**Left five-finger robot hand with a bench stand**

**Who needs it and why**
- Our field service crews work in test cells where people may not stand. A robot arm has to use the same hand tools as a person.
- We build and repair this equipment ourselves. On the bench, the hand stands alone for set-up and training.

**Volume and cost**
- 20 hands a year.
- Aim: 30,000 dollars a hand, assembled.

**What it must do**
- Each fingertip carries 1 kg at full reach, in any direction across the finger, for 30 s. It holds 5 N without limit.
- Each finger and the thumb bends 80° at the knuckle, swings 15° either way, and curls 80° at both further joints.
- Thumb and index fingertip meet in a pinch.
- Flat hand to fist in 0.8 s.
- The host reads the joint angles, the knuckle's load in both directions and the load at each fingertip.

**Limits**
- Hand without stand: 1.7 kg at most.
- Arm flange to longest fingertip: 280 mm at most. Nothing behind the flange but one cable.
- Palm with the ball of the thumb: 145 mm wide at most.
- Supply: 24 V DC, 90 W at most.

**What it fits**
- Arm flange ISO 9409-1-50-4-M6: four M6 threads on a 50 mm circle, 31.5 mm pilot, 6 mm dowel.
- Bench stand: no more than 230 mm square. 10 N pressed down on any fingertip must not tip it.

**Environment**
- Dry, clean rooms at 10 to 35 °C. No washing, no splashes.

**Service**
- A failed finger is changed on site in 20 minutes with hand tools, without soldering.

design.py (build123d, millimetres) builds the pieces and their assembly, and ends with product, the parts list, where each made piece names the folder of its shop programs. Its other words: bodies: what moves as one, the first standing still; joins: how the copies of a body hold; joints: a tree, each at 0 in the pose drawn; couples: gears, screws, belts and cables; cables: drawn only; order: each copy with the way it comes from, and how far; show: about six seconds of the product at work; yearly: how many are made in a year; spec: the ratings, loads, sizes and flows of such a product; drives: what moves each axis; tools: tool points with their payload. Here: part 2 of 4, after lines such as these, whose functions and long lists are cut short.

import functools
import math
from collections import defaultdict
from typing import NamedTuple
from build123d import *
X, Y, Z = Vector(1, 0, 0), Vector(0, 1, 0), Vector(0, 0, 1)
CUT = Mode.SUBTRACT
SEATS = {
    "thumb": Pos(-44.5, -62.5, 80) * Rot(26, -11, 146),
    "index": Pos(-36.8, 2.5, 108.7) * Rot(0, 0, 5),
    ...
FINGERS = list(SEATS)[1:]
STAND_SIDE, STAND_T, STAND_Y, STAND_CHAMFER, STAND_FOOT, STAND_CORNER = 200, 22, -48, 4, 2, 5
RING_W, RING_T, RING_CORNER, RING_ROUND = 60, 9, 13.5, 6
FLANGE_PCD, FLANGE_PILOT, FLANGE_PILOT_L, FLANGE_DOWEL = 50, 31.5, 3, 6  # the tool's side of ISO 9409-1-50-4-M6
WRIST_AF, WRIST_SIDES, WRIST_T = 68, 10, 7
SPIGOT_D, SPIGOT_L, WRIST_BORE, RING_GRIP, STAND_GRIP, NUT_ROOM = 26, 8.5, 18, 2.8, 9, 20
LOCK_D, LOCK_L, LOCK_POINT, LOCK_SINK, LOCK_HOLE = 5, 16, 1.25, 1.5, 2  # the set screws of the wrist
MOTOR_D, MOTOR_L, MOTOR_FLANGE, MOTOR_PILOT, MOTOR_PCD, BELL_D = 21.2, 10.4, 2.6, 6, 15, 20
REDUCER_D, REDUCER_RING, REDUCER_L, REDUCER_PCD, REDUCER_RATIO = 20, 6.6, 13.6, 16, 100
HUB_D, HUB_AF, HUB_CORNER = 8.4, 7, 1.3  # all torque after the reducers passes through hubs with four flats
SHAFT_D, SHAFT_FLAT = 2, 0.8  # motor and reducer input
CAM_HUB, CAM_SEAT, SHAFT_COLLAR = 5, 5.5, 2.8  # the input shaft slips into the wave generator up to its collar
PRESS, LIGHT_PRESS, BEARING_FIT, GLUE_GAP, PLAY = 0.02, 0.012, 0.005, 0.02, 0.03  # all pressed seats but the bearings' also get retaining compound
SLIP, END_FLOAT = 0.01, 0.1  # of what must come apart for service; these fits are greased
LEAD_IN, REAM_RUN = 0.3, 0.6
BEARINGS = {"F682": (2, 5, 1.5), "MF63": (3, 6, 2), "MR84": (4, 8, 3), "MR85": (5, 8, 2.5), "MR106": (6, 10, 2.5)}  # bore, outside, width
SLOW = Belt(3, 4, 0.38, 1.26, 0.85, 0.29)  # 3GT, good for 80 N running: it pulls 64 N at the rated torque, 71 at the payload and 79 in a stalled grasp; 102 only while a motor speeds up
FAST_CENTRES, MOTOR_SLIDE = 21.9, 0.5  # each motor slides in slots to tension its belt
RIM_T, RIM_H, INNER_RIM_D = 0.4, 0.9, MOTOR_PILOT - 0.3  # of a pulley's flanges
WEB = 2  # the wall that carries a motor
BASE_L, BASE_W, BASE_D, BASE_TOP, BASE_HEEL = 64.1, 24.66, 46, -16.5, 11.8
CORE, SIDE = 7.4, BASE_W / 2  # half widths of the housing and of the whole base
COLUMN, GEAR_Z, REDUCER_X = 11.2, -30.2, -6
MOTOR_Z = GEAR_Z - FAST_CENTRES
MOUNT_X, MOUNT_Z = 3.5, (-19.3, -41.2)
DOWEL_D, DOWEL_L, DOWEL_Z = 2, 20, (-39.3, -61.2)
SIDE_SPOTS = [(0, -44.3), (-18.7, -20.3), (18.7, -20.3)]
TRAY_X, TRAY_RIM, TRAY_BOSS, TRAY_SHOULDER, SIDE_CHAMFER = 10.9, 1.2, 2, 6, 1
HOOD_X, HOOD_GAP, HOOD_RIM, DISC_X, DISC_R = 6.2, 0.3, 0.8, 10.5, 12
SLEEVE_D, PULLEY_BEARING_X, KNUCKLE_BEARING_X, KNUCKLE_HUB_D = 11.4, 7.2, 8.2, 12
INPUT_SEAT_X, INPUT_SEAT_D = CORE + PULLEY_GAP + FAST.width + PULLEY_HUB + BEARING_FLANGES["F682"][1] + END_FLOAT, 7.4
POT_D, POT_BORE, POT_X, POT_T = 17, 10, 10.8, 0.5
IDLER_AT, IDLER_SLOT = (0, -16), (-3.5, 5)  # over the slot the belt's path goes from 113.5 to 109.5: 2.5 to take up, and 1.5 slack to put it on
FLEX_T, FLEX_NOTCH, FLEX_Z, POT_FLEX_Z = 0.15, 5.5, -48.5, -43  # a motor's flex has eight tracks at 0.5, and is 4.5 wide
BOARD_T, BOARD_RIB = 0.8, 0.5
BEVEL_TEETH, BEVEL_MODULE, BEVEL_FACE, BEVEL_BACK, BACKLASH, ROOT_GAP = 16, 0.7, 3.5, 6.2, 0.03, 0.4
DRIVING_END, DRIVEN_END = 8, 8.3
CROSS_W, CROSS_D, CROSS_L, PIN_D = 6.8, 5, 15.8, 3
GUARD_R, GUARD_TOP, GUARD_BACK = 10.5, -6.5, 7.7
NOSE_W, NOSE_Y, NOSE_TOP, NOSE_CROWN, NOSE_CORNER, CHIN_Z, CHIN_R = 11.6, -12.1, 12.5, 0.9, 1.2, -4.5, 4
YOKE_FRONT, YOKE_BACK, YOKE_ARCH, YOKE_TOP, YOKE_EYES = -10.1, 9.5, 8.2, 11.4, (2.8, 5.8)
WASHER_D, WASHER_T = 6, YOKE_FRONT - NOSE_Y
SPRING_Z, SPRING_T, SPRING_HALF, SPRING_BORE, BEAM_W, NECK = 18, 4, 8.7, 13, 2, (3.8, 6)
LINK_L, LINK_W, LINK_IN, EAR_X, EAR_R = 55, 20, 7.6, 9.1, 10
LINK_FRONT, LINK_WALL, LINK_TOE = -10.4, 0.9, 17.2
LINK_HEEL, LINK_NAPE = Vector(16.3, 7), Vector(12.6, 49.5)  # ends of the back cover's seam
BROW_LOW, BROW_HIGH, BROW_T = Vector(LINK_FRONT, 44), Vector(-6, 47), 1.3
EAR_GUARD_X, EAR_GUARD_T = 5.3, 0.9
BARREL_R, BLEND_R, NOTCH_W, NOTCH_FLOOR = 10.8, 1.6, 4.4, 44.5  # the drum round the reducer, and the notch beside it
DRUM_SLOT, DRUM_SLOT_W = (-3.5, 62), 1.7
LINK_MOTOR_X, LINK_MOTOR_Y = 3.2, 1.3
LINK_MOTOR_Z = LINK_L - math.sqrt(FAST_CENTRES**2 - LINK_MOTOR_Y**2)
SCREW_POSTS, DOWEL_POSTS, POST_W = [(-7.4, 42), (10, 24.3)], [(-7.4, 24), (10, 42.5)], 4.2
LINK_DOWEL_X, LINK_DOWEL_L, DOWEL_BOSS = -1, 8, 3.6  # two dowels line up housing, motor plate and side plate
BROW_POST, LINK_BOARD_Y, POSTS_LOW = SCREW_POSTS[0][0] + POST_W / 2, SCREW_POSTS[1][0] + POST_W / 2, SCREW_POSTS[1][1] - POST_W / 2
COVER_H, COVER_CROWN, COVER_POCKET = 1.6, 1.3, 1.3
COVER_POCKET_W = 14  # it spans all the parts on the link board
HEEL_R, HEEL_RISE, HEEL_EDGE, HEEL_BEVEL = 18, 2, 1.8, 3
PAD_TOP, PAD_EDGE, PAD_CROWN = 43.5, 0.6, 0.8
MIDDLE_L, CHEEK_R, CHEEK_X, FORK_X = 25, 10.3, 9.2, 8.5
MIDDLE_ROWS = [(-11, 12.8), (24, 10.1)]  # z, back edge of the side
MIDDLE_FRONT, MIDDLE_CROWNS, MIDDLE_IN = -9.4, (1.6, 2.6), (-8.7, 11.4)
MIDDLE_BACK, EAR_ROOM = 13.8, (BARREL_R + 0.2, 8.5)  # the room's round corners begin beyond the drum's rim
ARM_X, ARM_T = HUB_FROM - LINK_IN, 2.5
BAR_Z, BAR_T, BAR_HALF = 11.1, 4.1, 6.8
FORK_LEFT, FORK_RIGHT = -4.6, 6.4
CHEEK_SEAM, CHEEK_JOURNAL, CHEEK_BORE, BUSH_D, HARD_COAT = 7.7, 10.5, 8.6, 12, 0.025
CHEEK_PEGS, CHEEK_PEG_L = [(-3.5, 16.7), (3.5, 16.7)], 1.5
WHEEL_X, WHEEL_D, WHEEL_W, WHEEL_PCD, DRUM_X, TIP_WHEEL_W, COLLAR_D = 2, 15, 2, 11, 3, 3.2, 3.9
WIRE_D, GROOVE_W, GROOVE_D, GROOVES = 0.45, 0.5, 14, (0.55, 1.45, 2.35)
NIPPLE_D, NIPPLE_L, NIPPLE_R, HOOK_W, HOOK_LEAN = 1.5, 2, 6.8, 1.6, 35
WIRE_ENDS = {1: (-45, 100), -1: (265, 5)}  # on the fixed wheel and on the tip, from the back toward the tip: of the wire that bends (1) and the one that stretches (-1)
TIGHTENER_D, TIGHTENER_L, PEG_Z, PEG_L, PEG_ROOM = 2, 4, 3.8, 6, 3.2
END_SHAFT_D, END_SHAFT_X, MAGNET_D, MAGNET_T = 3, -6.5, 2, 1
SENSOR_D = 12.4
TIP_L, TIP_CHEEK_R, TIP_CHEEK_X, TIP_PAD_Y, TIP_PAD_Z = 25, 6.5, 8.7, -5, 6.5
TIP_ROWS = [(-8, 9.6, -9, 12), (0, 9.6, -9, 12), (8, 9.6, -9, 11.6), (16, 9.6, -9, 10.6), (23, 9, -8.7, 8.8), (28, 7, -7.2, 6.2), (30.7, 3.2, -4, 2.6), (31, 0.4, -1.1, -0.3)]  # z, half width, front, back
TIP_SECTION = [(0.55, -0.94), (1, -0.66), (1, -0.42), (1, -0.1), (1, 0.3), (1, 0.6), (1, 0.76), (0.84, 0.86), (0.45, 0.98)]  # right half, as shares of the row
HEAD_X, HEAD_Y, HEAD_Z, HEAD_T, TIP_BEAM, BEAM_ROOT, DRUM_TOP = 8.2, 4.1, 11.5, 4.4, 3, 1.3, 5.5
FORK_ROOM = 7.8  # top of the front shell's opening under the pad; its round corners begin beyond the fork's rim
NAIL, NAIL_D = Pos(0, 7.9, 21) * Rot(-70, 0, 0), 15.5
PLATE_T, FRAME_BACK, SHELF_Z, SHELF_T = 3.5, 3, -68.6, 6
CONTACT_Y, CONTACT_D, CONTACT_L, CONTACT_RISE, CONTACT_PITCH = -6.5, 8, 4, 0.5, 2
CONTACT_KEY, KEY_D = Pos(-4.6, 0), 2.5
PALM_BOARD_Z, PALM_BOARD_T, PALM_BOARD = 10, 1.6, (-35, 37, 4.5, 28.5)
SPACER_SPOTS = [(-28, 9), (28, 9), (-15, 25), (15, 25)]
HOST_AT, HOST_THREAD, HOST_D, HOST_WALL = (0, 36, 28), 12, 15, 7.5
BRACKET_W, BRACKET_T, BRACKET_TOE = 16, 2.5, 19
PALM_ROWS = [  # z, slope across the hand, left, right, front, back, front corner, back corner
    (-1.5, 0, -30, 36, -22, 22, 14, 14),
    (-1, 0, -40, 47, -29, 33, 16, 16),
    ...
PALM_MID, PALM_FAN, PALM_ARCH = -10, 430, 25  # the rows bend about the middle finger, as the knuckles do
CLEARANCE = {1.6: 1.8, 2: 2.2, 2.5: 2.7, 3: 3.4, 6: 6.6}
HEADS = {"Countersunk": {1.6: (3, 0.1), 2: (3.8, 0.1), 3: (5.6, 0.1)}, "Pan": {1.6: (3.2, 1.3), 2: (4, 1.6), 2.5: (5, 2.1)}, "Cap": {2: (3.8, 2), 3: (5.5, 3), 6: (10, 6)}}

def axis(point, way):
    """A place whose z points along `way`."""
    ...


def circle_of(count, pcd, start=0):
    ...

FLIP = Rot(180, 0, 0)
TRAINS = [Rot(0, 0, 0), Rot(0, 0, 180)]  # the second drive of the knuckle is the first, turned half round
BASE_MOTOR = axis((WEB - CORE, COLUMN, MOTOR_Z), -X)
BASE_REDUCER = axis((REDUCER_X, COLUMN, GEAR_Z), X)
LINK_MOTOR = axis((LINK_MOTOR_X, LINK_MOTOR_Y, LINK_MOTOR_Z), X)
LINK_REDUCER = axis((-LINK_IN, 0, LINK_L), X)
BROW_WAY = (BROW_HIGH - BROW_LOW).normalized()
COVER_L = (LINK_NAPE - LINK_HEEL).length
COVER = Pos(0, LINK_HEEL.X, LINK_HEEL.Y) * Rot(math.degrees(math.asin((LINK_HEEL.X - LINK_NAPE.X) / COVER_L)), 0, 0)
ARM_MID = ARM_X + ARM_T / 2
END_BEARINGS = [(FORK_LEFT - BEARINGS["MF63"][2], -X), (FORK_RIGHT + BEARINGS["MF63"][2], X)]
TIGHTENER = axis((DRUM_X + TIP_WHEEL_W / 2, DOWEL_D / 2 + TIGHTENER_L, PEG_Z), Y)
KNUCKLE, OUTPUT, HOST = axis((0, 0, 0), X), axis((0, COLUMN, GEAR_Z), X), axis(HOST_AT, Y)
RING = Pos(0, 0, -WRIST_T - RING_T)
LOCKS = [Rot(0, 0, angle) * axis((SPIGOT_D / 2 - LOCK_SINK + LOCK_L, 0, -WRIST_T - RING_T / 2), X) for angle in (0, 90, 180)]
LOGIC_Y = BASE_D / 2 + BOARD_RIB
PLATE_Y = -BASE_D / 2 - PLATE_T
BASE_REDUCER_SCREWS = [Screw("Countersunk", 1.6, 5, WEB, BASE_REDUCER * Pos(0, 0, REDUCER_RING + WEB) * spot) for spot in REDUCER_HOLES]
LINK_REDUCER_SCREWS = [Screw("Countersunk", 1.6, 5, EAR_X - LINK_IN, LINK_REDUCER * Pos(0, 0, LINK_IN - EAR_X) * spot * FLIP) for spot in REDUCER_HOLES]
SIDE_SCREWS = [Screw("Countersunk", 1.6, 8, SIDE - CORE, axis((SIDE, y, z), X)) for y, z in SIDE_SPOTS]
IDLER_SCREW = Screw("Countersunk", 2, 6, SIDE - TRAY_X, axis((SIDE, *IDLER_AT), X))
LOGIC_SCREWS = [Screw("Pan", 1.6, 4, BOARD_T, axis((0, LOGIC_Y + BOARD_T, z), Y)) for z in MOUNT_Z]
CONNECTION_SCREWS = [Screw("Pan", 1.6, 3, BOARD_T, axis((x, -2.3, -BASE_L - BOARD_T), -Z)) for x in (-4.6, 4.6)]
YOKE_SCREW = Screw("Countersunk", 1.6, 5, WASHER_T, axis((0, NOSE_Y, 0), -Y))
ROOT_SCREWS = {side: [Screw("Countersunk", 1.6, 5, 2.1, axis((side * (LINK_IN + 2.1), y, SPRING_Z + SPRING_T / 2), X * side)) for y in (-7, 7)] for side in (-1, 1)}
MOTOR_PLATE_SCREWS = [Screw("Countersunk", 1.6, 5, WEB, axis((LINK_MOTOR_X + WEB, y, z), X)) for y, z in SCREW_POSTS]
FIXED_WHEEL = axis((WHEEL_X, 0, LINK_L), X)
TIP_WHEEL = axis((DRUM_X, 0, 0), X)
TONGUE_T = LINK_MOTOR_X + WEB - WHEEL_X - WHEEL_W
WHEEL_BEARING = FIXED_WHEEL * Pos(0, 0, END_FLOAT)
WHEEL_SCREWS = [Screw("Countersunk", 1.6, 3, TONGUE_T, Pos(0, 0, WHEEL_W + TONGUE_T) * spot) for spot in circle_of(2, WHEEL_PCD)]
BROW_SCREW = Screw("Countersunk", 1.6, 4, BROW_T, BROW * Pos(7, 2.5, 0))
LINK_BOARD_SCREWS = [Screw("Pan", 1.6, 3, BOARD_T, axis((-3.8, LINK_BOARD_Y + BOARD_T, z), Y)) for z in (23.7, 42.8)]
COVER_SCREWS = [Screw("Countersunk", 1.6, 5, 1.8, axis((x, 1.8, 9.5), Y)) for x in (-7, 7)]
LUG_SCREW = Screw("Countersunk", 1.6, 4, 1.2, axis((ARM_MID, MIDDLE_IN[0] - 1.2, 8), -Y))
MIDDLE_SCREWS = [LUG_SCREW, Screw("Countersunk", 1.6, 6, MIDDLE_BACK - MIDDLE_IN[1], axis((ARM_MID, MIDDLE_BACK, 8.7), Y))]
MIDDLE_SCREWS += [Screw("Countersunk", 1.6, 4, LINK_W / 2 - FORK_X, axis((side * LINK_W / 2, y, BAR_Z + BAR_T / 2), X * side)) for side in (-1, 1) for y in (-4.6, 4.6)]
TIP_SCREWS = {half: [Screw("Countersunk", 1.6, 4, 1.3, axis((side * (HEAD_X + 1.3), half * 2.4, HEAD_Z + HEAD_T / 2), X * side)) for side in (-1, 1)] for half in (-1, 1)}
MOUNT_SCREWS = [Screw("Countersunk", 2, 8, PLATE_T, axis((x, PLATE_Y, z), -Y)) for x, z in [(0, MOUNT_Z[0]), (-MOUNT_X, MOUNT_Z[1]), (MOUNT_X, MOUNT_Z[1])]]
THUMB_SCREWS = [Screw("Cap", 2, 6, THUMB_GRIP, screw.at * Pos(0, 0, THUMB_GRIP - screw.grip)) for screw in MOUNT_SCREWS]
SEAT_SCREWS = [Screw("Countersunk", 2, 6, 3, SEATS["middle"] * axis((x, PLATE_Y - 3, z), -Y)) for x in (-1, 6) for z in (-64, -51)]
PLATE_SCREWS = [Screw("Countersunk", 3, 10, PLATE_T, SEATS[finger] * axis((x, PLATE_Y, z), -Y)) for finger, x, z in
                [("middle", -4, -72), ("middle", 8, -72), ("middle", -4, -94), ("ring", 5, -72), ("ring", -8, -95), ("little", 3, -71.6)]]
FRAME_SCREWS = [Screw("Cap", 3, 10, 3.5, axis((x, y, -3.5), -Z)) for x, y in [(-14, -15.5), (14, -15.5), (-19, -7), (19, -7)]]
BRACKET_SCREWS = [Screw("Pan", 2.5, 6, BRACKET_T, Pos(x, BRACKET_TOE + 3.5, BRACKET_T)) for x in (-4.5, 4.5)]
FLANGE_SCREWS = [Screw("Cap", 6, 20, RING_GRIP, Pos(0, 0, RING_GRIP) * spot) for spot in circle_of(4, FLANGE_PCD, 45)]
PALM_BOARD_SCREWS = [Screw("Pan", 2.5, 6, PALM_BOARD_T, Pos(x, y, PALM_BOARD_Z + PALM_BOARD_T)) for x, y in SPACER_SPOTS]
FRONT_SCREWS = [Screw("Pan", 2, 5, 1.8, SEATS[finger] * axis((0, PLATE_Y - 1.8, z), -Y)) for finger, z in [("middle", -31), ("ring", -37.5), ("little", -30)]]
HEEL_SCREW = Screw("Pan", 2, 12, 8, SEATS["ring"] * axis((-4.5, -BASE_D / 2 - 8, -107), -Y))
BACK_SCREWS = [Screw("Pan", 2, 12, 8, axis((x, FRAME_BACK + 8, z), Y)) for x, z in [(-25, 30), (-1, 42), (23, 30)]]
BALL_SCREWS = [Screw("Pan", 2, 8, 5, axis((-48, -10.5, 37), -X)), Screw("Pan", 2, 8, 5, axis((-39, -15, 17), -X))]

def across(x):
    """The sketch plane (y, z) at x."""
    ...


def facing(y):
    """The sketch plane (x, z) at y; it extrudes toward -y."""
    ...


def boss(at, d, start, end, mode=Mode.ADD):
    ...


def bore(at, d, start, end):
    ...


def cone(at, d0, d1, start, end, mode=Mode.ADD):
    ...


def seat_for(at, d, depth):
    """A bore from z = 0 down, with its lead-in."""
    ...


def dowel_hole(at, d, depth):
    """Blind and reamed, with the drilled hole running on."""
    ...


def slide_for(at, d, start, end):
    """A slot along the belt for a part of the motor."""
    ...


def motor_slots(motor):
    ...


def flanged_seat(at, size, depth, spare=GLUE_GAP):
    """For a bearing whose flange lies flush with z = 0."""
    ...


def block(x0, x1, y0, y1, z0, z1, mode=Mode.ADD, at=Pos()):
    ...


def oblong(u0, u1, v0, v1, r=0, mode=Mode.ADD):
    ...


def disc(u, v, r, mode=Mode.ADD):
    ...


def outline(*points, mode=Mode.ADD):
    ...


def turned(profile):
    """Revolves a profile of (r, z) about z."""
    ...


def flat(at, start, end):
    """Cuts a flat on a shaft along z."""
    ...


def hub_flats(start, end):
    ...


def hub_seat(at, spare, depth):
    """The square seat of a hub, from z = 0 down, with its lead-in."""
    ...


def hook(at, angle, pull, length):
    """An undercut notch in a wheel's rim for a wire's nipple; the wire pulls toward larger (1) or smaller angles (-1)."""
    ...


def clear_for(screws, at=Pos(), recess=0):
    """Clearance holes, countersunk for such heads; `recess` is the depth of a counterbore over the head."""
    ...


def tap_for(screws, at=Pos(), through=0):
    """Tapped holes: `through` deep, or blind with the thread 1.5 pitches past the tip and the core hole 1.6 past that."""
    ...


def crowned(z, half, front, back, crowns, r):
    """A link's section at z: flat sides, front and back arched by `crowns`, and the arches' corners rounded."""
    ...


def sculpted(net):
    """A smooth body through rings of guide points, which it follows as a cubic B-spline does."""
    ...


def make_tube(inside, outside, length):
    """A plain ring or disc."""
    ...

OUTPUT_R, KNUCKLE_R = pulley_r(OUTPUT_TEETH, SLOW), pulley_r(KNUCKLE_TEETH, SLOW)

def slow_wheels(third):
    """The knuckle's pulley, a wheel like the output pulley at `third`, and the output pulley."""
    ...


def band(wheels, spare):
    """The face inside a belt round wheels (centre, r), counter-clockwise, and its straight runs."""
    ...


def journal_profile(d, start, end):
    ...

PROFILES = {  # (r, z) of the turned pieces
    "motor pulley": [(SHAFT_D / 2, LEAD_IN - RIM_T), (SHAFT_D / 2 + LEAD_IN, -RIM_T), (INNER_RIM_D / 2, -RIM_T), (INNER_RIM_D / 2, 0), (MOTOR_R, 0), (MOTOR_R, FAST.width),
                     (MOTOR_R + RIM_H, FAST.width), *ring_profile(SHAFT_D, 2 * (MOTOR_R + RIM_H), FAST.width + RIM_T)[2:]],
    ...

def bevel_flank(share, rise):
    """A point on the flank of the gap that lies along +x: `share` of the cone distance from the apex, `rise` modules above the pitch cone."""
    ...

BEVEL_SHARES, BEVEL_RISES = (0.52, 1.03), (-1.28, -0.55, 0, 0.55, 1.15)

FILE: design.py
def bevel_hub(end):
    """Its four flats, each with a lead-in."""
    hub_flats(BEVEL_BACK, end)
    for spot in circle_of(4, HUB_AF):
        block(0, 1, -HUB_AF / 2, HUB_AF / 2, 0, 1, CUT, spot * Pos(0, 0, end - LEAD_IN) * Rot(0, -45, 0))


def bevel_teeth():
    sections = []
    for share in BEVEL_SHARES:
        flank = [bevel_flank(share, rise) for rise in BEVEL_RISES]
        sections.append(Wire.make_polygon([*flank, *[Vector(p.X, -p.Y, p.Z) for p in flank[::-1]]]))
    with PolarLocations(0, BEVEL_TEETH):
        add(Solid.make_loft(sections, ruled=True), mode=CUT)


@functools.cache
def make_driving_bevel():
    with BuildPart() as gear:
        turned(PROFILES["driving bevel"])
        bevel_teeth()
        bevel_hub(DRIVING_END)
    return gear.part


@functools.cache
def make_driven_bevel():
    with BuildPart() as gear:
        turned(PROFILES["driven bevel"])
        bevel_teeth()
        bevel_hub(DRIVEN_END)
    return gear.part


@functools.cache
def make_cross_shaft():
    with BuildPart() as shaft:
        turned(PROFILES["cross shaft"])
        bore(axis((0, 0, 0), X), PIN_D, -CROSS_D, CROSS_D)
    return shaft.part


@functools.cache
def make_spread_pin():
    with BuildPart() as pin:
        turned(PROFILES["spread pin"])
        tap_for([YOKE_SCREW._replace(at=Pos(0, 0, -WASHER_T) * FLIP)])
    return pin.part


@functools.cache
def make_yoke_washer():
    with BuildPart() as washer:
        turned(PROFILES["yoke washer"])
        clear_for([YOKE_SCREW._replace(at=Pos(0, 0, WASHER_T))])
    return washer.part


@functools.cache
def make_tension_pin():
    with BuildPart() as pin:
        turned(PROFILES["tension pin"])
        bore(Pos(), IDLER_SCREW.d, 0, IDLER_SCREW.length)
    return pin.part


@functools.cache
def make_input_shaft():
    with BuildPart() as shaft:
        turned(PROFILES["input shaft"])
        flat(SHAFT_FLAT, -CAM_SEAT, 0)
    return shaft.part


@functools.cache
def make_joint_shaft():
    with BuildPart() as shaft:
        turned(PROFILES["joint shaft"])
        flat(SHAFT_FLAT, -CAM_SEAT, 0)
    return shaft.part


@functools.cache
def make_end_shaft():
    with BuildPart() as shaft:
        turned(PROFILES["end shaft"])
        bore(Pos(), MAGNET_D + 0.05, 0, MAGNET_T)
    return shaft.part


@functools.cache
def make_fixed_wire_wheel():
    with BuildPart() as wheel:
        turned(PROFILES["fixed wheel"])
        tap_for(WHEEL_SCREWS, through=WHEEL_W)
        for pull, (angle, _) in WIRE_ENDS.items():
            hook(Pos(), angle, pull, WHEEL_W)
    return wheel.part


@functools.cache
def make_tip_wire_wheel():
    """Its set screw bears on a peg in the drum and turns it on the shaft: that draws the bending wire's end 1 mm either way, and so tensions both."""
    with BuildPart() as wheel:
        turned(PROFILES["tip wheel"])
        hook(Pos(), WIRE_ENDS[1][1], 1, NIPPLE_L + 0.1)
        bore(Pos(0, PEG_Z), PEG_ROOM, 0, TIP_WHEEL_W)
        bore(TIP_WHEEL.inverse() * TIGHTENER, TIGHTENER_D, -TIGHTENER_L, TIGHTENER_L)
    return wheel.part


# ================================================================ Finger base
def base_outline(depth, shoulder):
    with BuildSketch() as side:
        oblong(-depth / 2, depth / 2, -BASE_L, BASE_TOP)
        fillet(side.vertices().group_by(Axis.Y)[0], BASE_HEEL)
        fillet(side.vertices().group_by(Axis.Y)[-1], shoulder)
    return side.sketch


def slow_belt_room():
    """With the tension wheel at the tight end of its slot."""
    return band(slow_wheels((IDLER_SLOT[0], IDLER_AT[1])), SLOW.back + HOOD_GAP)[0]


def hood_outline(rim=0):
    """The post of the knuckle widens downward, like the belt that it covers."""
    return band(slow_wheels((-COLUMN, GEAR_Z)), SLOW.back + HOOD_GAP + rim)[0]


def bearing_stub(at, size, x):
    """It stands on the side plate's floor and slips into a pulley's bearing, so that the plate lifts off."""
    inside, _, width = BEARINGS[size]
    boss(at, inside + 0.9, x + width, TRAY_X)
    boss(at, inside - SLIP, x + LEAD_IN, x + width)
    cone(at, inside - SLIP - 2 * LEAD_IN, inside - SLIP, x, x + LEAD_IN)


@functools.cache
def make_base_housing():
    with BuildPart() as housing:
        with BuildSketch(across(-CORE)):
            add(base_outline(BASE_D, 0.8))
            for z in MOUNT_Z:
                oblong(BASE_D / 2 - 1, LOGIC_Y, z - 1.9, z + 1.9)
        extrude(amount=2 * CORE)
        for train in TRAINS:
            motor, reducer = train * BASE_MOTOR, train * BASE_REDUCER
            slide_for(motor, MOTOR_D + 0.2, -2 * CORE, 0)
            motor_slots(motor)
            seat_for(train * axis((-CORE, COLUMN, GEAR_Z), -X), REDUCER_D, CORE + REDUCER_X + REDUCER_RING)
            bore(reducer, SLEEVE_D + 0.6, REDUCER_RING, REDUCER_RING + WEB)
            clear_for(BASE_REDUCER_SCREWS, train)
            with BuildSketch(Plane(reducer * Pos(0, 0, REDUCER_RING + WEB))):  # room for the output pulley, open toward the motor
                Circle(REDUCER_D / 2 + 0.6)
                oblong(-3.2, 3.2, -FAST_CENTRES, 0)
            extrude(amount=CORE, mode=CUT)
            with BuildSketch(Plane(train * across(BEVEL_BACK - RIM_T).location)):
                add(slow_belt_room())
            extrude(amount=CORE, mode=CUT)
            with BuildSketch(Plane(train * across(-CORE).location)):  # the motor's flex leaves its flange here
                oblong(COLUMN - FLEX_NOTCH / 2, COLUMN + FLEX_NOTCH / 2, -BASE_L - 2, MOTOR_Z - 8, 1.6)
            extrude(amount=WEB + MOTOR_FLANGE, mode=CUT)
            tap_for(SIDE_SCREWS, train)
        for z in DOWEL_Z:
            seat_for(axis((CORE, 0, z), X), DOWEL_D, 2 * CORE)
        tap_for([*MOUNT_SCREWS, *LOGIC_SCREWS, *CONNECTION_SCREWS])
    return housing.part


@functools.cache
def make_base_side_plate():
    tray, hood_r = base_outline(BASE_D - 0.4, TRAY_SHOULDER), KNUCKLE_R + SLOW.back + HOOD_GAP + HOOD_RIM
    with BuildPart() as plate:
        with BuildSketch(across(DISC_X)) as side:
            add(tray)
            add(hood_outline(HOOD_RIM))
            Circle(DISC_R)
            fillet([v for v in side.vertices() if BASE_TOP - 0.1 < v.Y < -1 and abs(v.X) < 16], 1.4)
        extrude(amount=SIDE - DISC_X)
        chamfer(plate.faces().sort_by(Axis.X)[-1].edges(), SIDE_CHAMFER)
        with BuildSketch(across(CORE)):
            add(tray)
            add(hood_outline(HOOD_RIM))
        extrude(amount=DISC_X - CORE)
        with BuildSketch(across(HOOD_X)):
            add(hood_outline(HOOD_RIM))
            oblong(-BASE_D, BASE_D, -BASE_L, BASE_TOP + 0.2, mode=CUT)
        extrude(amount=CORE - HOOD_X)
        cone(KNUCKLE, 2 * hood_r + 0.2, 2 * DISC_R, HOOD_X, DISC_X)  # sloped, to let the finger spread
        with BuildSketch(across(TRAY_X)):  # room for the belts
            offset(tray, -TRAY_RIM)
            for y, z in SIDE_SPOTS[1:]:
                oblong(*sorted((y - math.copysign(TRAY_BOSS, y), 2 * y)), z - TRAY_BOSS, 0, TRAY_BOSS, CUT)
            add(hood_outline())
            oblong(-TRAY_BOSS, TRAY_BOSS, SIDE_SPOTS[0][1] - TRAY_BOSS, DOWEL_Z[0] + TRAY_BOSS, TRAY_BOSS - 0.1, CUT)
            oblong(-TRAY_BOSS, TRAY_BOSS, -BASE_L - 3, DOWEL_Z[1] + TRAY_BOSS, TRAY_BOSS - 0.1, CUT)
            for y in (-BASE_D / 2, BASE_D / 2):
                oblong(y - 3, y + 3, FLEX_Z - FLEX_NOTCH / 2, POT_FLEX_Z + 2)
        extrude(amount=HOOD_X - TRAY_X, mode=CUT)
        bearing_stub(KNUCKLE, "MR106", KNUCKLE_BEARING_X)
        bearing_stub(OUTPUT, "MR84", PULLEY_BEARING_X)
        input_seat = axis((INPUT_SEAT_X, -COLUMN, GEAR_Z), -X)
        boss(input_seat, INPUT_SEAT_D, INPUT_SEAT_X - TRAY_X, 0)
        seat_for(input_seat, BEARINGS["F682"][1] + SLIP, SIDE - INPUT_SEAT_X)
        with BuildSketch(across(POT_X)):
            Circle(POT_D / 2 + 0.05)
            Circle(POT_BORE / 2 - 0.05, mode=CUT)
        extrude(amount=POT_T, mode=CUT)
        head, rim = HEADS[IDLER_SCREW.head][IDLER_SCREW.d]
        for width, depth, taper in ((CLEARANCE[IDLER_SCREW.d], IDLER_SCREW.grip, 0), (head + 2 * rim, 1, 45)):  # the head wedges in it, and holds 180 N against the belt's 60 to 95
            with BuildSketch(across(SIDE)):
                SlotCenterPoint((sum(IDLER_SLOT) / 2, IDLER_AT[1]), (IDLER_SLOT[0], IDLER_AT[1]), width)
            extrude(amount=-depth, taper=taper, mode=CUT)
        for z in DOWEL_Z:
            seat_for(axis((CORE, 0, z), -X), DOWEL_D + PRESS, SIDE - CORE)
        clear_for(SIDE_SCREWS)
    return plate.part


@functools.cache
def make_cross_block():
    """The heart of the differential, with the guard under the gears and the nose before them. It bends with the finger, and doesn't spread."""
    half, inside, chin = CROSS_W / 2, YOKE_FRONT - 0.2, NOSE_Y + CHIN_R
    with BuildPart() as cross:
        nose = crowned(CHIN_Z, NOSE_W / 2, NOSE_Y + NOSE_CROWN, chin, (NOSE_CROWN, 0), 0)
        extrude(nose, NOSE_TOP - CHIN_Z, dir=Z)
        with BuildSketch(facing(0)):
            oblong(-NOSE_W / 2, NOSE_W / 2, -NOSE_TOP, NOSE_TOP, NOSE_CORNER)
        extrude(amount=1 - NOSE_Y, mode=Mode.INTERSECT)
        revolve(nose, Axis((0, chin, CHIN_Z), X), 90)
        with BuildSketch(across(-NOSE_W / 2)):
            Circle(GUARD_R)
            oblong(chin, 0, CHIN_Z - CHIN_R, CHIN_Z)
            oblong(chin, GUARD_BACK, -2 * GUARD_R, CHIN_Z, mode=Mode.INTERSECT)
        extrude(amount=NOSE_W)
        with BuildSketch(across(-NOSE_W / 2)) as room:  # for the yoke and the gears
            outline((inside, 2 * NOSE_TOP), (inside, -4), (-5.5, GUARD_TOP), (GUARD_R, GUARD_TOP), (GUARD_R, 2 * NOSE_TOP))
            fillet(room.vertices().filter_by(lambda v: v.X < 0 and v.Y < 0), 1.6)
        extrude(amount=NOSE_W, mode=CUT)
        block(-half, half, -half, half, GUARD_TOP, half + 0.4)
        seat_for(axis((half, 0, 0), X), CROSS_D, CROSS_W)
        bore(axis((0, 0, 0), Y), CLEARANCE[PIN_D], -half, half)
        bore(axis((0, 0, 0), Y), WASHER_D, NOSE_Y - 1, inside + 0.5)
    return cross.part


def yoke_leg(eye):
    """Seen from the front: it tapers from its eye to the neck, and so stays between the posts at full spread."""
    with BuildSketch() as leg:
        slope = math.acos(eye / math.hypot(NECK[0] / 2, YOKE_TOP)) + math.atan2(NECK[0] / 2, YOKE_TOP)
        flank = [(eye * math.sin(slope), eye * math.cos(slope)), (NECK[0] / 2, YOKE_TOP), (NECK[0] / 2, SPRING_Z)]
        with BuildLine():
            Polyline(*flank, *[(-x, z) for x, z in flank[::-1]])
            ThreePointArc((-flank[0][0], flank[0][1]), (0, -eye), flank[0])
        make_face()
    return leg.sketch


@functools.cache
def make_yoke():
    """It straddles the driven bevels and is keyed to the back one; its top is the cross-shaped spring of the two-axis torque sensor."""
    neck = NECK[1] / 2
    with BuildPart() as yoke:
        for eye, front, back in zip(YOKE_EYES, (YOKE_FRONT, -neck), (-neck, YOKE_BACK)):
            with BuildSketch(facing(back)):
                add(yoke_leg(eye))
            extrude(amount=back - front)
        with BuildSketch(across(-CORE)) as side:
            outline((YOKE_FRONT, -CORE), (YOKE_FRONT, YOKE_TOP), (-neck, YOKE_TOP), (-neck, SPRING_Z), (neck, SPRING_Z), (neck, SPRING_Z - 3.5), (YOKE_BACK, YOKE_TOP), (YOKE_BACK, -CORE))
            fillet(side.vertices().filter_by(lambda v: abs(v.X) < neck + 1 and v.Y < SPRING_Z - 1), 1.6)
            oblong(-DRIVEN_END - 0.05, BEVEL_BACK, -YOKE_TOP, YOKE_ARCH, 1.6, CUT)
        extrude(amount=2 * CORE, mode=Mode.INTERSECT)
        with BuildSketch(Plane.XY.offset(SPRING_Z), mode=Mode.PRIVATE) as windows:
            Circle(SPRING_BORE / 2)
            Rectangle(SPRING_BORE + 1, BEAM_W, mode=CUT)
            Rectangle(BEAM_W, SPRING_BORE + 1, mode=CUT)
            Circle(4, mode=CUT)
            fillet(windows.vertices(), 0.8)  # milled, not wire-eroded
        block(-LINK_IN, LINK_IN, -SPRING_HALF, SPRING_HALF, SPRING_Z, SPRING_Z + SPRING_T)
        extrude(windows.sketch, SPRING_T, mode=CUT)
        hub_seat(axis((0, BEVEL_BACK, 0), -Y), GLUE_GAP, YOKE_BACK - BEVEL_BACK)  # the bevel slips in from inside the fork, and its flats carry the torque
        bore(axis((0, 0, 0), Y), PIN_D, YOKE_FRONT, 0)
        tap_for(ROOT_SCREWS[-1] + ROOT_SCREWS[1])
    return yoke.part


# ================================================================ First link
def link_outline(ear_r):
    with BuildSketch() as side:
        outline((LINK_FRONT, LINK_TOE), BROW_LOW, BROW_HIGH, (0, LINK_NAPE.Y), LINK_NAPE, LINK_HEEL, (0, LINK_HEEL.Y), (0, LINK_TOE))
        Circle(LINK_TOE, mode=CUT)
        disc(0, LINK_L, ear_r)
        fillet([side.vertices().sort_by_distance(corner)[0] for corner in (BROW_HIGH, (ear_r - 2, LINK_NAPE.Y))], BLEND_R)
    return side.sketch


def brow_outline(run_out=0):
    """The slanted strip above the pad."""
    down, low, high = BROW_WAY.rotate(Axis.Z, -90) * BROW_T, BROW_LOW - BROW_WAY * 2, BROW_HIGH + BROW_WAY * (run_out - 0.25)
    return low - down / 3, high - down / 3, high + down, low + down


def link_side(side, ear_r):
    """A side wall, thinner toward the middle joint, with the boss for the cover's screw."""
    with BuildSketch(across(side * LINK_IN)) as wall:
        add(link_outline(ear_r))
    extrude(wall.sketch, side * (LINK_W / 2 - LINK_IN))
    with BuildSketch(facing(LINK_W)) as taper:
        outline((side * LINK_W / 2, LINK_HEEL.Y), (side * EAR_X, BROW_LOW.Y), (side * EAR_X, 2 * LINK_L), (side * LINK_W, 2 * LINK_L), (side * LINK_W, LINK_HEEL.Y))
    extrude(taper.sketch, 2 * LINK_W, mode=CUT)
    with BuildSketch(across(side * LINK_IN)) as lug:
        add(link_outline(ear_r))
        oblong(SPRING_HALF + 0.6, LINK_W, 0, 18.6, 1, Mode.INTERSECT)
    extrude(lug.sketch, -side * 2.2)
    clear_for(ROOT_SCREWS[side])
    tap_for([COVER_SCREWS[side > 0]], COVER)


def link_posts():
    """Four posts round the motor; the one under the brow is joined to it."""
    with BuildSketch() as posts:
        with Locations(DOWEL_POSTS):
            Rectangle(POST_W, POST_W)
        disc(0, LINK_L, BARREL_R + 2 * BLEND_R, CUT)
        oblong(-LINK_W, LINK_W, 0, POSTS_LOW, mode=CUT)
        with Locations(SCREW_POSTS):
            Rectangle(POST_W, POST_W)
        outline((LINK_FRONT + LINK_WALL, BROW_LOW.Y), (BROW_POST, BROW_LOW.Y), (BROW_POST, BROW_HIGH.Y - 1.15))
        with Locations((LINK_MOTOR_Y, LINK_MOTOR_Z)):
            SlotCenterToCenter(MOTOR_SLIDE, MOTOR_D + 0.2, rotation=90, mode=CUT)
    return posts.sketch


@functools.cache
def make_link_housing():
    """Its drum seats the reducer, in line with the bush in its ear."""
    notch = ARM_MID - NOTCH_W / 2
    with BuildPart() as housing:
        link_side(-1, BARREL_R)
        block(-LINK_IN, LINK_IN, LINK_FRONT, LINK_FRONT + LINK_WALL, LINK_TOE, BROW_LOW.Y)
        with BuildSketch(across(-LINK_IN)):
            outline(*brow_outline())
            outline((LINK_FRONT, 0), BROW_LOW, BROW_HIGH, (0, BROW_HIGH.Y), (0, 0), mode=Mode.INTERSECT)
        extrude(amount=LINK_IN + EAR_X)
        with BuildSketch(across(-LINK_IN)):
            add(link_posts())
        extrude(amount=LINK_IN + LINK_MOTOR_X)
        with BuildSketch(facing(0)):  # notch for the middle link's lug and the wires
            oblong(notch, notch + NOTCH_W, NOTCH_FLOOR, LINK_L, 0.8)
            oblong(ARM_MID, 4.7, NOTCH_FLOOR + 1.2, LINK_L, 0.8)
        extrude(amount=-LINK_FRONT, mode=CUT)
        with BuildSketch(across(-LINK_IN)) as drum:
            disc(0, LINK_L, BARREL_R)
            outline(BROW_LOW, BROW_HIGH, (BROW_POST, BROW_HIGH.Y), (BROW_POST, SCREW_POSTS[0][1]))
            fillet(drum.vertices().sort_by_distance(BROW_HIGH)[:2], BLEND_R)
        extrude(amount=LINK_IN + notch)
        bore(LINK_REDUCER, REDUCER_D, 0, REDUCER_RING)
        with BuildSketch(facing(DRUM_SLOT[0])):  # slot beside the ear
            oblong(-LINK_IN, DRUM_SLOT_W - LINK_IN, DRUM_SLOT[1], LINK_L + LINK_W, 0.8)
        extrude(amount=BARREL_R, mode=CUT)
        bore(LINK_REDUCER, BUSH_D, LINK_IN - EAR_X, 0)
        for y, z in DOWEL_POSTS:
            dowel_hole(axis((LINK_MOTOR_X, y, z), X), DOWEL_D, LINK_MOTOR_X - LINK_DOWEL_X)
        clear_for([*LINK_REDUCER_SCREWS, BROW_SCREW])
        tap_for(MOTOR_PLATE_SCREWS + LINK_BOARD_SCREWS)
    return housing.part

@functools.cache
def make_link_side_plate():
    with BuildPart() as plate:
        link_side(1, EAR_R)
        with BuildSketch(across(LINK_IN)):  # lug under the brow
            outline((-9.3, 39), (-3.7, 39), (-5.3, 46), (-9.3, 44))
        extrude(amount=-2.1)
        with BuildSketch(across(EAR_GUARD_X)):  # guard round the pulley, down to the brow
            disc(0, LINK_L, EAR_R)
            disc(0, LINK_L, EAR_R - EAR_GUARD_T, CUT)
            oblong(BROW_HIGH.X - 0.3, EAR_R, 0, LINK_NAPE.Y, mode=CUT)
            oblong(0, EAR_R, 0, LINK_NAPE.Y + 2.5, mode=CUT)
        extrude(amount=LINK_IN - EAR_GUARD_X)
        with BuildSketch(across(0)) as notch:
            outline(*brow_outline(run_out=0.8))
            fillet(notch.vertices().sort_by(Axis.X)[-2:], 0.8)
        extrude(amount=LINK_W, mode=CUT)
        bore(axis((LINK_IN, LINK_MOTOR_Y, LINK_MOTOR_Z), X), 8.5, 0, RIM_T)  # for the motor pulley's flange
        flanged_seat(axis((LINK_IN, 0, LINK_L), -X), "F682", EAR_X - LINK_IN, SLIP)
        mouth = LINK_MOTOR_X + WEB + END_FLOAT
        for y, z in DOWEL_POSTS:
            boss(axis((0, y, z), X), DOWEL_BOSS, mouth, LINK_IN)
            dowel_hole(axis((mouth, y, z), -X), DOWEL_D + PRESS, LINK_DOWEL_X + LINK_DOWEL_L + END_FLOAT - mouth)
        tap_for([BROW_SCREW])
    return plate.part


@functools.cache
def make_motor_plate():
    """It carries the third motor. Its tongue seats the reducer's bearing, whose outer ring is the pilot of the fixed wire wheel."""
    front, back, high = LINK_FRONT + LINK_WALL + 0.1, LINK_BOARD_Y - 0.1, DOWEL_POSTS[1][1] + POST_W / 2
    with BuildPart() as plate:
        with BuildSketch(across(LINK_MOTOR_X)) as web:
            outline((front, POSTS_LOW), (back, POSTS_LOW), (back, high), (front + 2.4, high), (front, high - 1.65))
            fillet(web.vertices().sort_by_distance((front, high))[0], BLEND_R)
        extrude(amount=WEB)
        with BuildSketch(across(WHEEL_X + WHEEL_W)):
            outline((-4.5, high), (7, high), (7, LINK_L), (-4.5, LINK_L))
            disc(0, LINK_L, WHEEL_D / 2 + 0.3)
        extrude(amount=TONGUE_T)
        motor_slots(LINK_MOTOR)
        bore(FIXED_WHEEL, 6.8, 0, 2 * WEB)
        bore(WHEEL_BEARING, BEARINGS["MR85"][1] + SLIP, 0, BEARINGS["MR85"][2])
        for y, z in DOWEL_POSTS:
            seat_for(axis((LINK_MOTOR_X, y, z), -X), DOWEL_D + PRESS, WEB)
        clear_for(WHEEL_SCREWS, FIXED_WHEEL)
        clear_for(MOTOR_PLATE_SCREWS)
    return plate.part


@functools.cache
def make_link_cover():
    with BuildPart() as cover:
        loft([crowned(z, half, 0, COVER_H, (0, COVER_CROWN), 1.6) for z, half in ((0, LINK_W / 2), (COVER_L, EAR_X - 0.1))], ruled=True)
        with BuildSketch(facing(COVER_POCKET)):
            oblong(-4.6, 4.6, -5, 20)
            oblong(-COVER_POCKET_W / 2, COVER_POCKET_W / 2, 12.5, COVER_L + 5, 1.6)
        extrude(amount=COVER_POCKET, mode=CUT)
        heel = axis((0, 0, HEEL_RISE - HEEL_R), Y)  # hollowed for the knuckle's wires, and bevelled
        bore(heel, 2 * HEEL_R, 0, HEEL_EDGE)
        cone(heel, 2 * HEEL_R, 2 * (HEEL_R + HEEL_BEVEL), HEEL_EDGE, COVER_H + COVER_CROWN + 0.1, CUT)
        clear_for(COVER_SCREWS)
    return cover.part


@functools.cache
def make_link_pad():
    with BuildPart() as pad:
        loft([crowned(z, half, -PAD_EDGE, 0, (PAD_CROWN, 0), 0) for z, half in ((LINK_TOE, 9.7), (PAD_TOP, 8.8))], ruled=True)
        with BuildSketch(facing(1)):
            disc(0, PAD_TOP + 28.6, 30)
        extrude(amount=5, mode=CUT)
    return pad.part


# ================================================================ Middle link
@functools.cache
def make_middle_bracket():
    """It sits on the reducer's output and carries the end joint in its fork."""
    top, width = BAR_Z + BAR_T, BEARINGS["MF63"][2]
    with BuildPart() as bracket:
        with BuildSketch(across(ARM_X)):
            Circle(WHEEL_D / 2)
            oblong(-BAR_HALF, BAR_HALF, 0, BAR_Z)
            oblong(*MIDDLE_IN, 6, BAR_Z - 0.7)
            oblong(MIDDLE_IN[0], 0, 4.5, 6)
        extrude(amount=ARM_T)
        with BuildSketch(across(-FORK_X)):
            outline((-BAR_HALF, BAR_Z), (BAR_HALF, BAR_Z), (BAR_HALF, top), (5.5, top + 1.3), (5.5, MIDDLE_L), (-5.5, MIDDLE_L), (-5.5, top + 1.3), (-BAR_HALF, top))
            disc(0, MIDDLE_L, WHEEL_D / 2)
        extrude(amount=2 * FORK_X)
        block(FORK_LEFT, FORK_RIGHT, -EAR_R, EAR_R, top, 2 * MIDDLE_L, CUT)
        with BuildSketch(Plane.XY.offset(BAR_Z)):  # the wires cross in this window
            oblong(ARM_X + ARM_T + 0.05, 4.55, -3, 3, 1.3)
        extrude(amount=BAR_T, mode=CUT)
        hub_seat(axis((ARM_X, 0, 0), -X), GLUE_GAP, ARM_T)
        for x, way in END_BEARINGS:
            flanged_seat(axis((x, 0, MIDDLE_L), way), "MF63", width)
        with BuildSketch(across(-FORK_X)):  # room for the angle sensor and its lead
            disc(0, MIDDLE_L, SENSOR_D / 2 + 0.05)
            oblong(0, EAR_R, MIDDLE_L - 1.75, MIDDLE_L + 1.75)
        extrude(amount=FORK_X + FORK_LEFT - width, mode=CUT)
        for y, z in CHEEK_PEGS:
            seat_for(axis((-FORK_X, y, z), -X), DOWEL_D, FORK_X + FORK_LEFT)
        tap_for(MIDDLE_SCREWS)
    return bracket.part


@functools.cache
def middle_shell():
    """The middle link's housing and its cheek as one."""
    step = EAR_ROOM[0]
    with BuildPart() as housing:
        loft([crowned(z, LINK_W / 2, MIDDLE_FRONT, back, MIDDLE_CROWNS, 1.2) for z, back in MIDDLE_ROWS], ruled=True)
        with BuildSketch(across(-LINK_W)):
            outline((-12, 0), (0, 0), (0, -4.2), (17, -4.2), (17, 23), (0, 23), (-4.2, 19.5), (-6.2, 15.7), (-8.8, 15.7), (-12, 12))
            Circle(CHEEK_R)
            disc(0, MIDDLE_L, TIP_CHEEK_R + 0.3, CUT)
        extrude(amount=2 * LINK_W, mode=Mode.INTERSECT)
        with BuildSketch(Plane.XY.offset(step)):
            oblong(-CHEEK_X, CHEEK_X, -LINK_W, MIDDLE_IN[1], 2.6)
        extrude(amount=-MIDDLE_L, mode=CUT)
        with BuildSketch(facing(EAR_ROOM[0])):
            oblong(-CHEEK_X, CHEEK_X, -MIDDLE_L, EAR_ROOM[1], 2.6)
        extrude(amount=MIDDLE_L, mode=CUT)
        with BuildSketch(Plane.XY.offset(step)):
            oblong(-FORK_X - 0.02, FORK_X + 0.02, MIDDLE_IN[0], 9.3, 1.6)
        extrude(amount=MIDDLE_L, mode=CUT)
        with BuildSketch(facing(MIDDLE_IN[0])):  # the lug
            oblong(ARM_MID - 1.95, ARM_MID + 1.95, 5.8, step + 1, 0.8)
        extrude(amount=LUG_SCREW.grip)
        clear_for(MIDDLE_SCREWS)
    return housing.part


@functools.cache
def make_middle_housing():
    with BuildPart() as housing:
        add(middle_shell())
        block(-LINK_W, -FORK_X, -LINK_W, CHEEK_SEAM, -MIDDLE_L, MIDDLE_L, CUT)
        block(-LINK_W, 2 - FORK_X, MIDDLE_IN[0], 0, -MIDDLE_L, MIDDLE_L, CUT)
    return housing.part


@functools.cache
def make_middle_cheek():
    """Its journal runs in the first link's ear: the middle joint's second bearing, 11.7 from the first, hard anodised and greased.
    1 kg sideways at the tip presses it with 3.2 MPa. Two pegs locate the cheek on the bracket and carry that load."""
    with BuildPart() as cheek:
        add(middle_shell())
        block(-LINK_W, -FORK_X - PLAY, -LINK_W, CHEEK_SEAM - PLAY, -MIDDLE_L, MIDDLE_L, Mode.INTERSECT)
        extrude(cheek.faces().sort_by(Axis.X)[-1], PLAY)
        boss(KNUCKLE, CHEEK_JOURNAL - PLAY - HARD_COAT, -CHEEK_X, -LINK_IN - END_FLOAT)
        bore(KNUCKLE, CHEEK_BORE, -CHEEK_X, 0)  # clear of the reducer's pilot and its input
        for y, z in CHEEK_PEGS:
            boss(axis((-FORK_X, y, z), X), DOWEL_D - SLIP - HARD_COAT, 0, CHEEK_PEG_L)
    return cheek.part


# ================================================================ Fingertip
@functools.cache
def make_tip_bracket():
    """A drum on the end shaft with the stretching wire's groove, the gauged beam of the torque sensor, and the head that carries the shells."""
    left, end, groove = FORK_LEFT + 0.15, axis((0, 0, 0), X), DRUM_X - GROOVES[0]
    with BuildPart() as bracket:
        with BuildSketch(across(left)):
            Circle(WHEEL_D / 2)
            oblong(-EAR_R, EAR_R, DRUM_TOP, EAR_R, mode=CUT)
        extrude(amount=DRUM_X - left)
        with BuildSketch(across(groove)):
            Circle(WHEEL_D)
            Circle(GROOVE_D / 2, mode=CUT)
        extrude(amount=GROOVE_W / 2, both=True, mode=CUT)
        with BuildSketch(across(left)):
            oblong(-HEAD_Y, HEAD_Y, DRUM_TOP, HEAD_Z)
            for side in (-1, 1):
                oblong(*sorted((side * TIP_BEAM / 2, side * EAR_R)), DRUM_TOP, HEAD_Z, BEAM_ROOT, CUT)
        extrude(amount=DRUM_X - left)
        block(-HEAD_X, HEAD_X, -HEAD_Y, HEAD_Y, HEAD_Z, HEAD_Z + HEAD_T)
        boss(end, COLLAR_D, FORK_LEFT, left)
        seat_for(TIP_WHEEL, END_SHAFT_D - PRESS / 2, DRUM_X - FORK_LEFT)
        seat_for(TIP_WHEEL * Pos(0, PEG_Z), DOWEL_D, DRUM_X - left)
        hook(TIP_WHEEL, WIRE_ENDS[-1][1], -1, -NIPPLE_L - 0.1)
        tap_for(TIP_SCREWS[-1] + TIP_SCREWS[1])
    return bracket.part


@functools.cache
def tip_body():
    ring = [(0, -1.03), *TIP_SECTION, (0, 1.01), *[(-u, v) for u, v in TIP_SECTION[::-1]]]
    return sculpted([[Vector(u * half, (front + back + v * (back - front)) / 2, z) for u, v in ring[1:] + ring[:1]] for z, half, front, back in TIP_ROWS])


def tip_pad_outline(low):
    """Seen from the side: all that lies before the pad's seat, from `low` up."""
    with BuildSketch() as side:
        with BuildLine():
            Polyline((-0.6, 32), (-12, 32), (-12, low), (TIP_PAD_Y, low), (TIP_PAD_Y, 21))
            TangentArc((TIP_PAD_Y, 21), (-0.6, 32), tangent=(0, 1))
        make_face()
    return side.sketch


def nail_bed():
    """Round at its root, and open toward the tip."""
    with BuildPart(mode=Mode.PRIVATE) as nail:
        with BuildSketch():
            SlotCenterPoint((0, -NAIL_D / 2), (0, 0), NAIL_D)
        extrude(amount=6)
        fillet(nail.edges().group_by(Axis.Z)[0], 2.2)
    return NAIL * nail.part


def tip_shell(half, pockets):
    """The back (1) or front (-1) half of the fingertip; pockets are (half width, top, depth)."""
    with BuildPart() as shell:
        add(tip_body())
        with BuildSketch(across(-LINK_W)):
            outline((-15, 0), (0, 0), (TIP_CHEEK_R - 0.2, -1.2), (15, -0.3), (15, 35), (-15, 35))
            Circle(TIP_CHEEK_R)
            add(tip_pad_outline(-LINK_W), mode=CUT)
            oblong(*sorted((0, half * LINK_W)), -LINK_W, 35, mode=Mode.INTERSECT)
        extrude(amount=2 * LINK_W, mode=Mode.INTERSECT)
        for wide, top, depth in pockets:
            with BuildSketch(facing(0)):
                oblong(-wide, wide, -LINK_W, top, 1.6)
            extrude(amount=-half * depth, mode=CUT)
        if half > 0:
            add(nail_bed(), mode=CUT)
        clear_for(TIP_SCREWS[half])
    return shell.part


@functools.cache
def make_tip_back_shell():
    return tip_shell(1, [(TIP_CHEEK_X, 9.4, 8.3), (HEAD_X, 17.6, 6.5), (6.2, 24, 4)])


@functools.cache
def make_tip_front_shell():
    return tip_shell(-1, [(TIP_CHEEK_X, FORK_ROOM, 6), (TIP_CHEEK_X, 9.4, HEAD_Y + 0.05), (HEAD_X, 17.6, HEAD_Y + 0.05), (6.2, 24, 3)])


@functools.cache
def make_tip_pad():
    with BuildPart() as pad:
        add(tip_body())
        with BuildSketch(across(-LINK_W)):
            add(tip_pad_outline(TIP_PAD_Z))
        extrude(amount=2 * LINK_W, mode=Mode.INTERSECT)
    return pad.part


# ================================================================ Circuit boards
BOARDS = {  # place in the module or hand, outline (u0, u1, v0, v1), screws
    "Connection board": (axis((0, 0, -BASE_L), -Z), (-7, 7, -10.5, 10.5), CONNECTION_SCREWS),
    "Logic board": (axis((0, LOGIC_Y, 0), Y), (-10, 10, 16.8, 56), LOGIC_SCREWS),
    "Link board": (axis((0, LINK_BOARD_Y, 0), Y), (-7.3, 7.3, -45.4, -19), LINK_BOARD_SCREWS),
    "Palm board": (Pos(0, 0, PALM_BOARD_Z), PALM_BOARD, PALM_BOARD_SCREWS),
}
BOARD_TONGUES = {"Link board": (-5, 5, -19, -9.5)}  # between the lugs of the cover
SOCKETS = {  # of the leads in a finger: the middle of the mouth on the board, and its turn from looking toward -v
    "Connection board": {"bus": (0, -9.9, 0)},
    "Logic board": {"bus": (0, 55.4, 180), "link": (5.8, 18, 0), "motor A": (-9.4, -FLEX_Z, -90), "motor B": (9.4, -FLEX_Z, 90), "angle A": (9.4, -POT_FLEX_Z, 90), "angle B": (-9.4, -POT_FLEX_Z, -90)},
    "Link board": {"bus": (0, -10.1, 180), "gauges": (2.4, -10.1, 180), "motor C": (2.4, -44.8, 0), "sensor": (-4, -37.4, 180)},
}
UNDER_BOARD = {"gauges"}  # sockets on the underside


def board_holes(name):
    place, _, screws = BOARDS[name]
    return [((place.inverse() * screw.at).position, CLEARANCE[screw.d]) for screw in screws]


@functools.cache
def circuit_board(name):
    _, sides, screws = BOARDS[name]
    with BuildPart() as board:
        with BuildSketch():
            oblong(*sides)
            if name in BOARD_TONGUES:
                oblong(*BOARD_TONGUES[name])
            for spot, d in board_holes(name):
                disc(spot.X, spot.Y, d / 2, CUT)
        extrude(amount=screws[0].grip)
    return board.part


def make_connection_board():
    return circuit_board("Connection board")


def make_logic_board():
    return circuit_board("Logic board")


def make_link_board():
    return circuit_board("Link board")


def make_palm_board():
    return circuit_board("Palm board")


def make_sensor_board():
    return make_tube(0, SENSOR_D, BOARD_T)


# ================================================================ Palm, wrist and display board
def facets(y):
    """Seen from above: the line that lies at y in each of the four finger bases."""
    lines = [((SEATS[finger] * Pos(0, y)).position, SEATS[finger].x_axis.direction) for finger in FINGERS]
    corners = [a + u * ((b - a).cross(v).Z / u.cross(v).Z) for (a, u), (b, v) in zip(lines, lines[1:])]
    return [(p.X, p.Y) for p in (lines[0][0] - lines[0][1] * 15, *corners, lines[-1][0] + lines[-1][1] * 15)]


def level(finger, z):
    return SEATS[finger].position.Z + z


@functools.cache
def make_palm_plate():
    """The four finger bases are screwed to its facets."""
    index, middle, ring, little = (level(finger, BASE_TOP - 0.2) for finger in FINGERS)
    with BuildPart() as plate:
        with BuildSketch():
            outline(*facets(-BASE_D / 2), *facets(PLATE_Y)[::-1])
        extrude(amount=middle)
        with BuildSketch(facing(0)) as front:
            outline((-19, 14), (24, 14), (45, 19), (45, little), (25, little), (16.5, ring), (-2, ring), (-2, middle), (-17, middle), (-17, index), (-42, index), (-42, 64), (-19, 64))
            fillet(front.vertices(), 1.6)
            for x, z in ((15, 59), (33, 39), (-4, 35.5)):  # lightening
                disc(x, z, 7, CUT)
        extrude(amount=BASE_D, mode=Mode.INTERSECT)
        for finger in FINGERS:
            clear_for(MOUNT_SCREWS, SEATS[finger])
        clear_for(PLATE_SCREWS)
        tap_for(SEAT_SCREWS + FRONT_SCREWS, through=PLATE_T)
    return plate.part


CONTACT = Pos(0, CONTACT_Y, SHELF_Z)


@functools.cache
def make_palm_frame():
    """It stands on the wrist, with a shelf for the contacts under each of the five bases."""
    index, middle, ring, little = (level(finger, SHELF_Z) for finger in FINGERS)
    with BuildPart() as frame:
        with BuildSketch():
            outline((-50, FRAME_BACK), (-50, facets(-BASE_D / 2)[1][1]), *facets(-BASE_D / 2)[2:], (55, FRAME_BACK))
        extrude(amount=middle)
        with BuildSketch(facing(-13)):  # room for the thumb's base
            oblong(-60, -21, 26, 70, 3.2)
        extrude(amount=BASE_D, mode=CUT)
        block(-34, -21, -35, -13, 13, 26)
        with BuildSketch(facing(FRAME_BACK)) as front:
            outline((-24, 0), (24, 0), (24, 10), (30, little - SHELF_T), (48, little - SHELF_T), (48, little), (26, little), (26, ring), (1, ring), (1, middle), (-21, middle),
                    (-21, index), (-43, index), (-43, index - SHELF_T), (-29, index - SHELF_T), (-29, 26), (-34, 26), (-34, 13), (-24, 13))
            corners = [(24, 10), (30, little - SHELF_T), (26, little), (1, ring), (-21, index), (-29, index - SHELF_T), (-29, 26), (-24, 13)]
            fillet([front.vertices().sort_by_distance(corner)[0] for corner in corners], 3.2)
            for window in ((-17, -4, 29, 43), (3, 20, 24, 38), (-10, 2, 6, 21)):
                oblong(*window, 4, CUT)
        extrude(amount=BASE_D, mode=Mode.INTERSECT)
        block(-10, 20, CONTACT_Y - 5, 20, SHELF_Z, SHELF_Z + 12, CUT, SEATS["thumb"])  # the thumb's shelf
        for finger, seat in SEATS.items():
            bore(seat * CONTACT, CONTACT_D, -CONTACT_L - 0.5, 1)
            bore(seat * CONTACT * CONTACT_KEY, KEY_D, -CONTACT_L / 2 - 0.5, 1)
            bore(seat * CONTACT, CONTACT_D - 2, -14 if finger == "thumb" else -10, 0)
        tap_for([*PLATE_SCREWS, *FRAME_SCREWS, *BACK_SCREWS, *BALL_SCREWS, HEEL_SCREW])
    return frame.part


@functools.cache
def make_thumb_seat():
    """The wedge that sets the thumb's base against the fingers."""
    back = (SEATS["middle"] * Pos(0, PLATE_Y)).position.Y
    with BuildPart() as seat:
        with BuildSketch(facing(back)):
            outline((-35, 77), (-20, 76), (-15, 50), (-25, 50), (-30, 55))
        extrude(amount=22)
        block(-40, 40, -BASE_D / 2, 40, -80, 20, CUT, SEATS["thumb"])
        block(-40, -CORE, -60, 40, -80, 20, CUT, SEATS["thumb"])
        with BuildSketch(facing(back)):
            oblong(-21, -0.5, 51, 72, 2)
        extrude(amount=SEAT_SCREWS[0].grip)
        block(-40, -21, back - 1.4, back, 40, 90, CUT)
        clear_for(SEAT_SCREWS)
        clear_for(THUMB_SCREWS, SEATS["thumb"], recess=25)
    return seat.part


def spigot(d, length):
    with BuildPart() as pilot:
        turned([(0, 0), *journal_profile(d - PLAY, 0, length), (0, length)])
    return pilot.part


@functools.cache
def make_wrist_plate():
    with BuildPart() as plate:
        with BuildSketch():
            RegularPolygon(WRIST_AF / 2, WRIST_SIDES, major_radius=False)
        extrude(amount=-WRIST_T)
        chamfer(plate.edges().group_by(Axis.Z)[-1], 1)
        with Locations(Pos(0, 0, -WRIST_T) * FLIP):
            add(spigot(SPIGOT_D, SPIGOT_L))
        bore(Pos(), WRIST_BORE, -WRIST_T - SPIGOT_L, 0)
        for lock in LOCKS:  # a cone seat for each set screw
            bore(lock, LOCK_HOLE, -LOCK_L - LOCK_D, 0)
            cone(lock, LOCK_POINT, LOCK_D, -LOCK_L, (LOCK_D - LOCK_POINT) / 2 - LOCK_L, CUT)
        clear_for(FRAME_SCREWS, recess=WRIST_T)
        tap_for(BRACKET_SCREWS, through=WRIST_T)
        for spot in SPACER_SPOTS:
            bore(Pos(spot), 2.5, -WRIST_T, 0)
    return plate.part


@functools.cache
def make_wrist_ring():
    """It is bolted to an arm's flange, ISO 9409-1-50-4-M6, or to the board; then the hand is plugged in and locked from the sides and the back."""
    with BuildPart() as ring:
        with BuildSketch() as plan:
            Rectangle(RING_W, RING_W)
            chamfer(plan.vertices(), RING_CORNER)
            fillet(plan.vertices(), RING_ROUND)
        extrude(amount=RING_T)
        with Locations(FLIP):
            add(spigot(FLANGE_PILOT, FLANGE_PILOT_L))
        seat_for(Pos(0, 0, RING_T), SPIGOT_D, RING_T + FLANGE_PILOT_L)
        clear_for(FLANGE_SCREWS, recess=RING_T)
        seat_for(Pos(0, -FLANGE_PCD / 2) * FLIP, FLANGE_DOWEL + PRESS, RING_T)
        for lock in LOCKS:
            bore(RING.inverse() * lock, LOCK_D, -LOCK_L, LOCK_L)
    return ring.part


@functools.cache
def make_host_bracket():
    """It holds the host socket, so that the back shell comes off with no lead on it."""
    inside = HOST_AT[1] - HOST_WALL
    with BuildPart() as bracket:
        with BuildSketch(facing(inside + BRACKET_T)):
            oblong(-BRACKET_W / 2, BRACKET_W / 2, 0, HOST_AT[2])
        extrude(amount=BRACKET_T)
        block(-BRACKET_W / 2, BRACKET_W / 2, BRACKET_TOE, inside, 0, BRACKET_T)
        boss(HOST, BRACKET_W, -HOST_WALL, 0)
        bore(HOST, HOST_THREAD + 0.3, -HOST_WALL, 0)
        clear_for(BRACKET_SCREWS)
    return bracket.part


@functools.cache
def make_display_board():
    with BuildPart() as board:
        with BuildSketch():
            oblong(-STAND_SIDE / 2, STAND_SIDE / 2, STAND_Y - STAND_SIDE / 2, STAND_Y + STAND_SIDE / 2, STAND_CORNER)
        extrude(amount=STAND_T)
        chamfer(board.edges().group_by(Axis.Z)[-1], STAND_CHAMFER)
        chamfer(board.edges().group_by(Axis.Z)[0], STAND_FOOT)
        bore(Pos(0, 0, STAND_T), FLANGE_PILOT + 0.5, -FLANGE_PILOT_L - 0.5, 0)
        for spot in circle_of(4, FLANGE_PCD, 45):
            bore(spot, CLEARANCE[6], 0, STAND_T)
            bore(spot, NUT_ROOM, 0, STAND_T - STAND_GRIP)
    return board.part


@functools.cache
def palm_body(inset=0):
    net = []
    for z, slope, left, right, front, back, r, q in PALM_ROWS:
        left, right, front, back, r, q = left + inset, right - inset, front + inset, back - inset, r - inset, q - inset
        ring = [(right - q + (left - right + 2 * q) * k / 3, back) for k in range(4)] + [(left, back), (left, back - q), (left, front + r), (left, front)]
        ring += [(left + r + (right - left - 2 * r) * k / 3, front) for k in range(4)] + [(right, front), (right, front + r), (right, back - q), (right, back)]
        ring = [(x + y * (x - PALM_MID) / PALM_FAN, y - ((x - PALM_MID) / PALM_ARCH) ** 2 * min(1, 0.4 + z / 120)) for x, y in ring[2:] + ring[:2]]
        net.append([Vector(x, y, z + slope * x + inset * min(1, max(0, 1 - z / 14))) for x, y in ring])
    return sculpted(net)
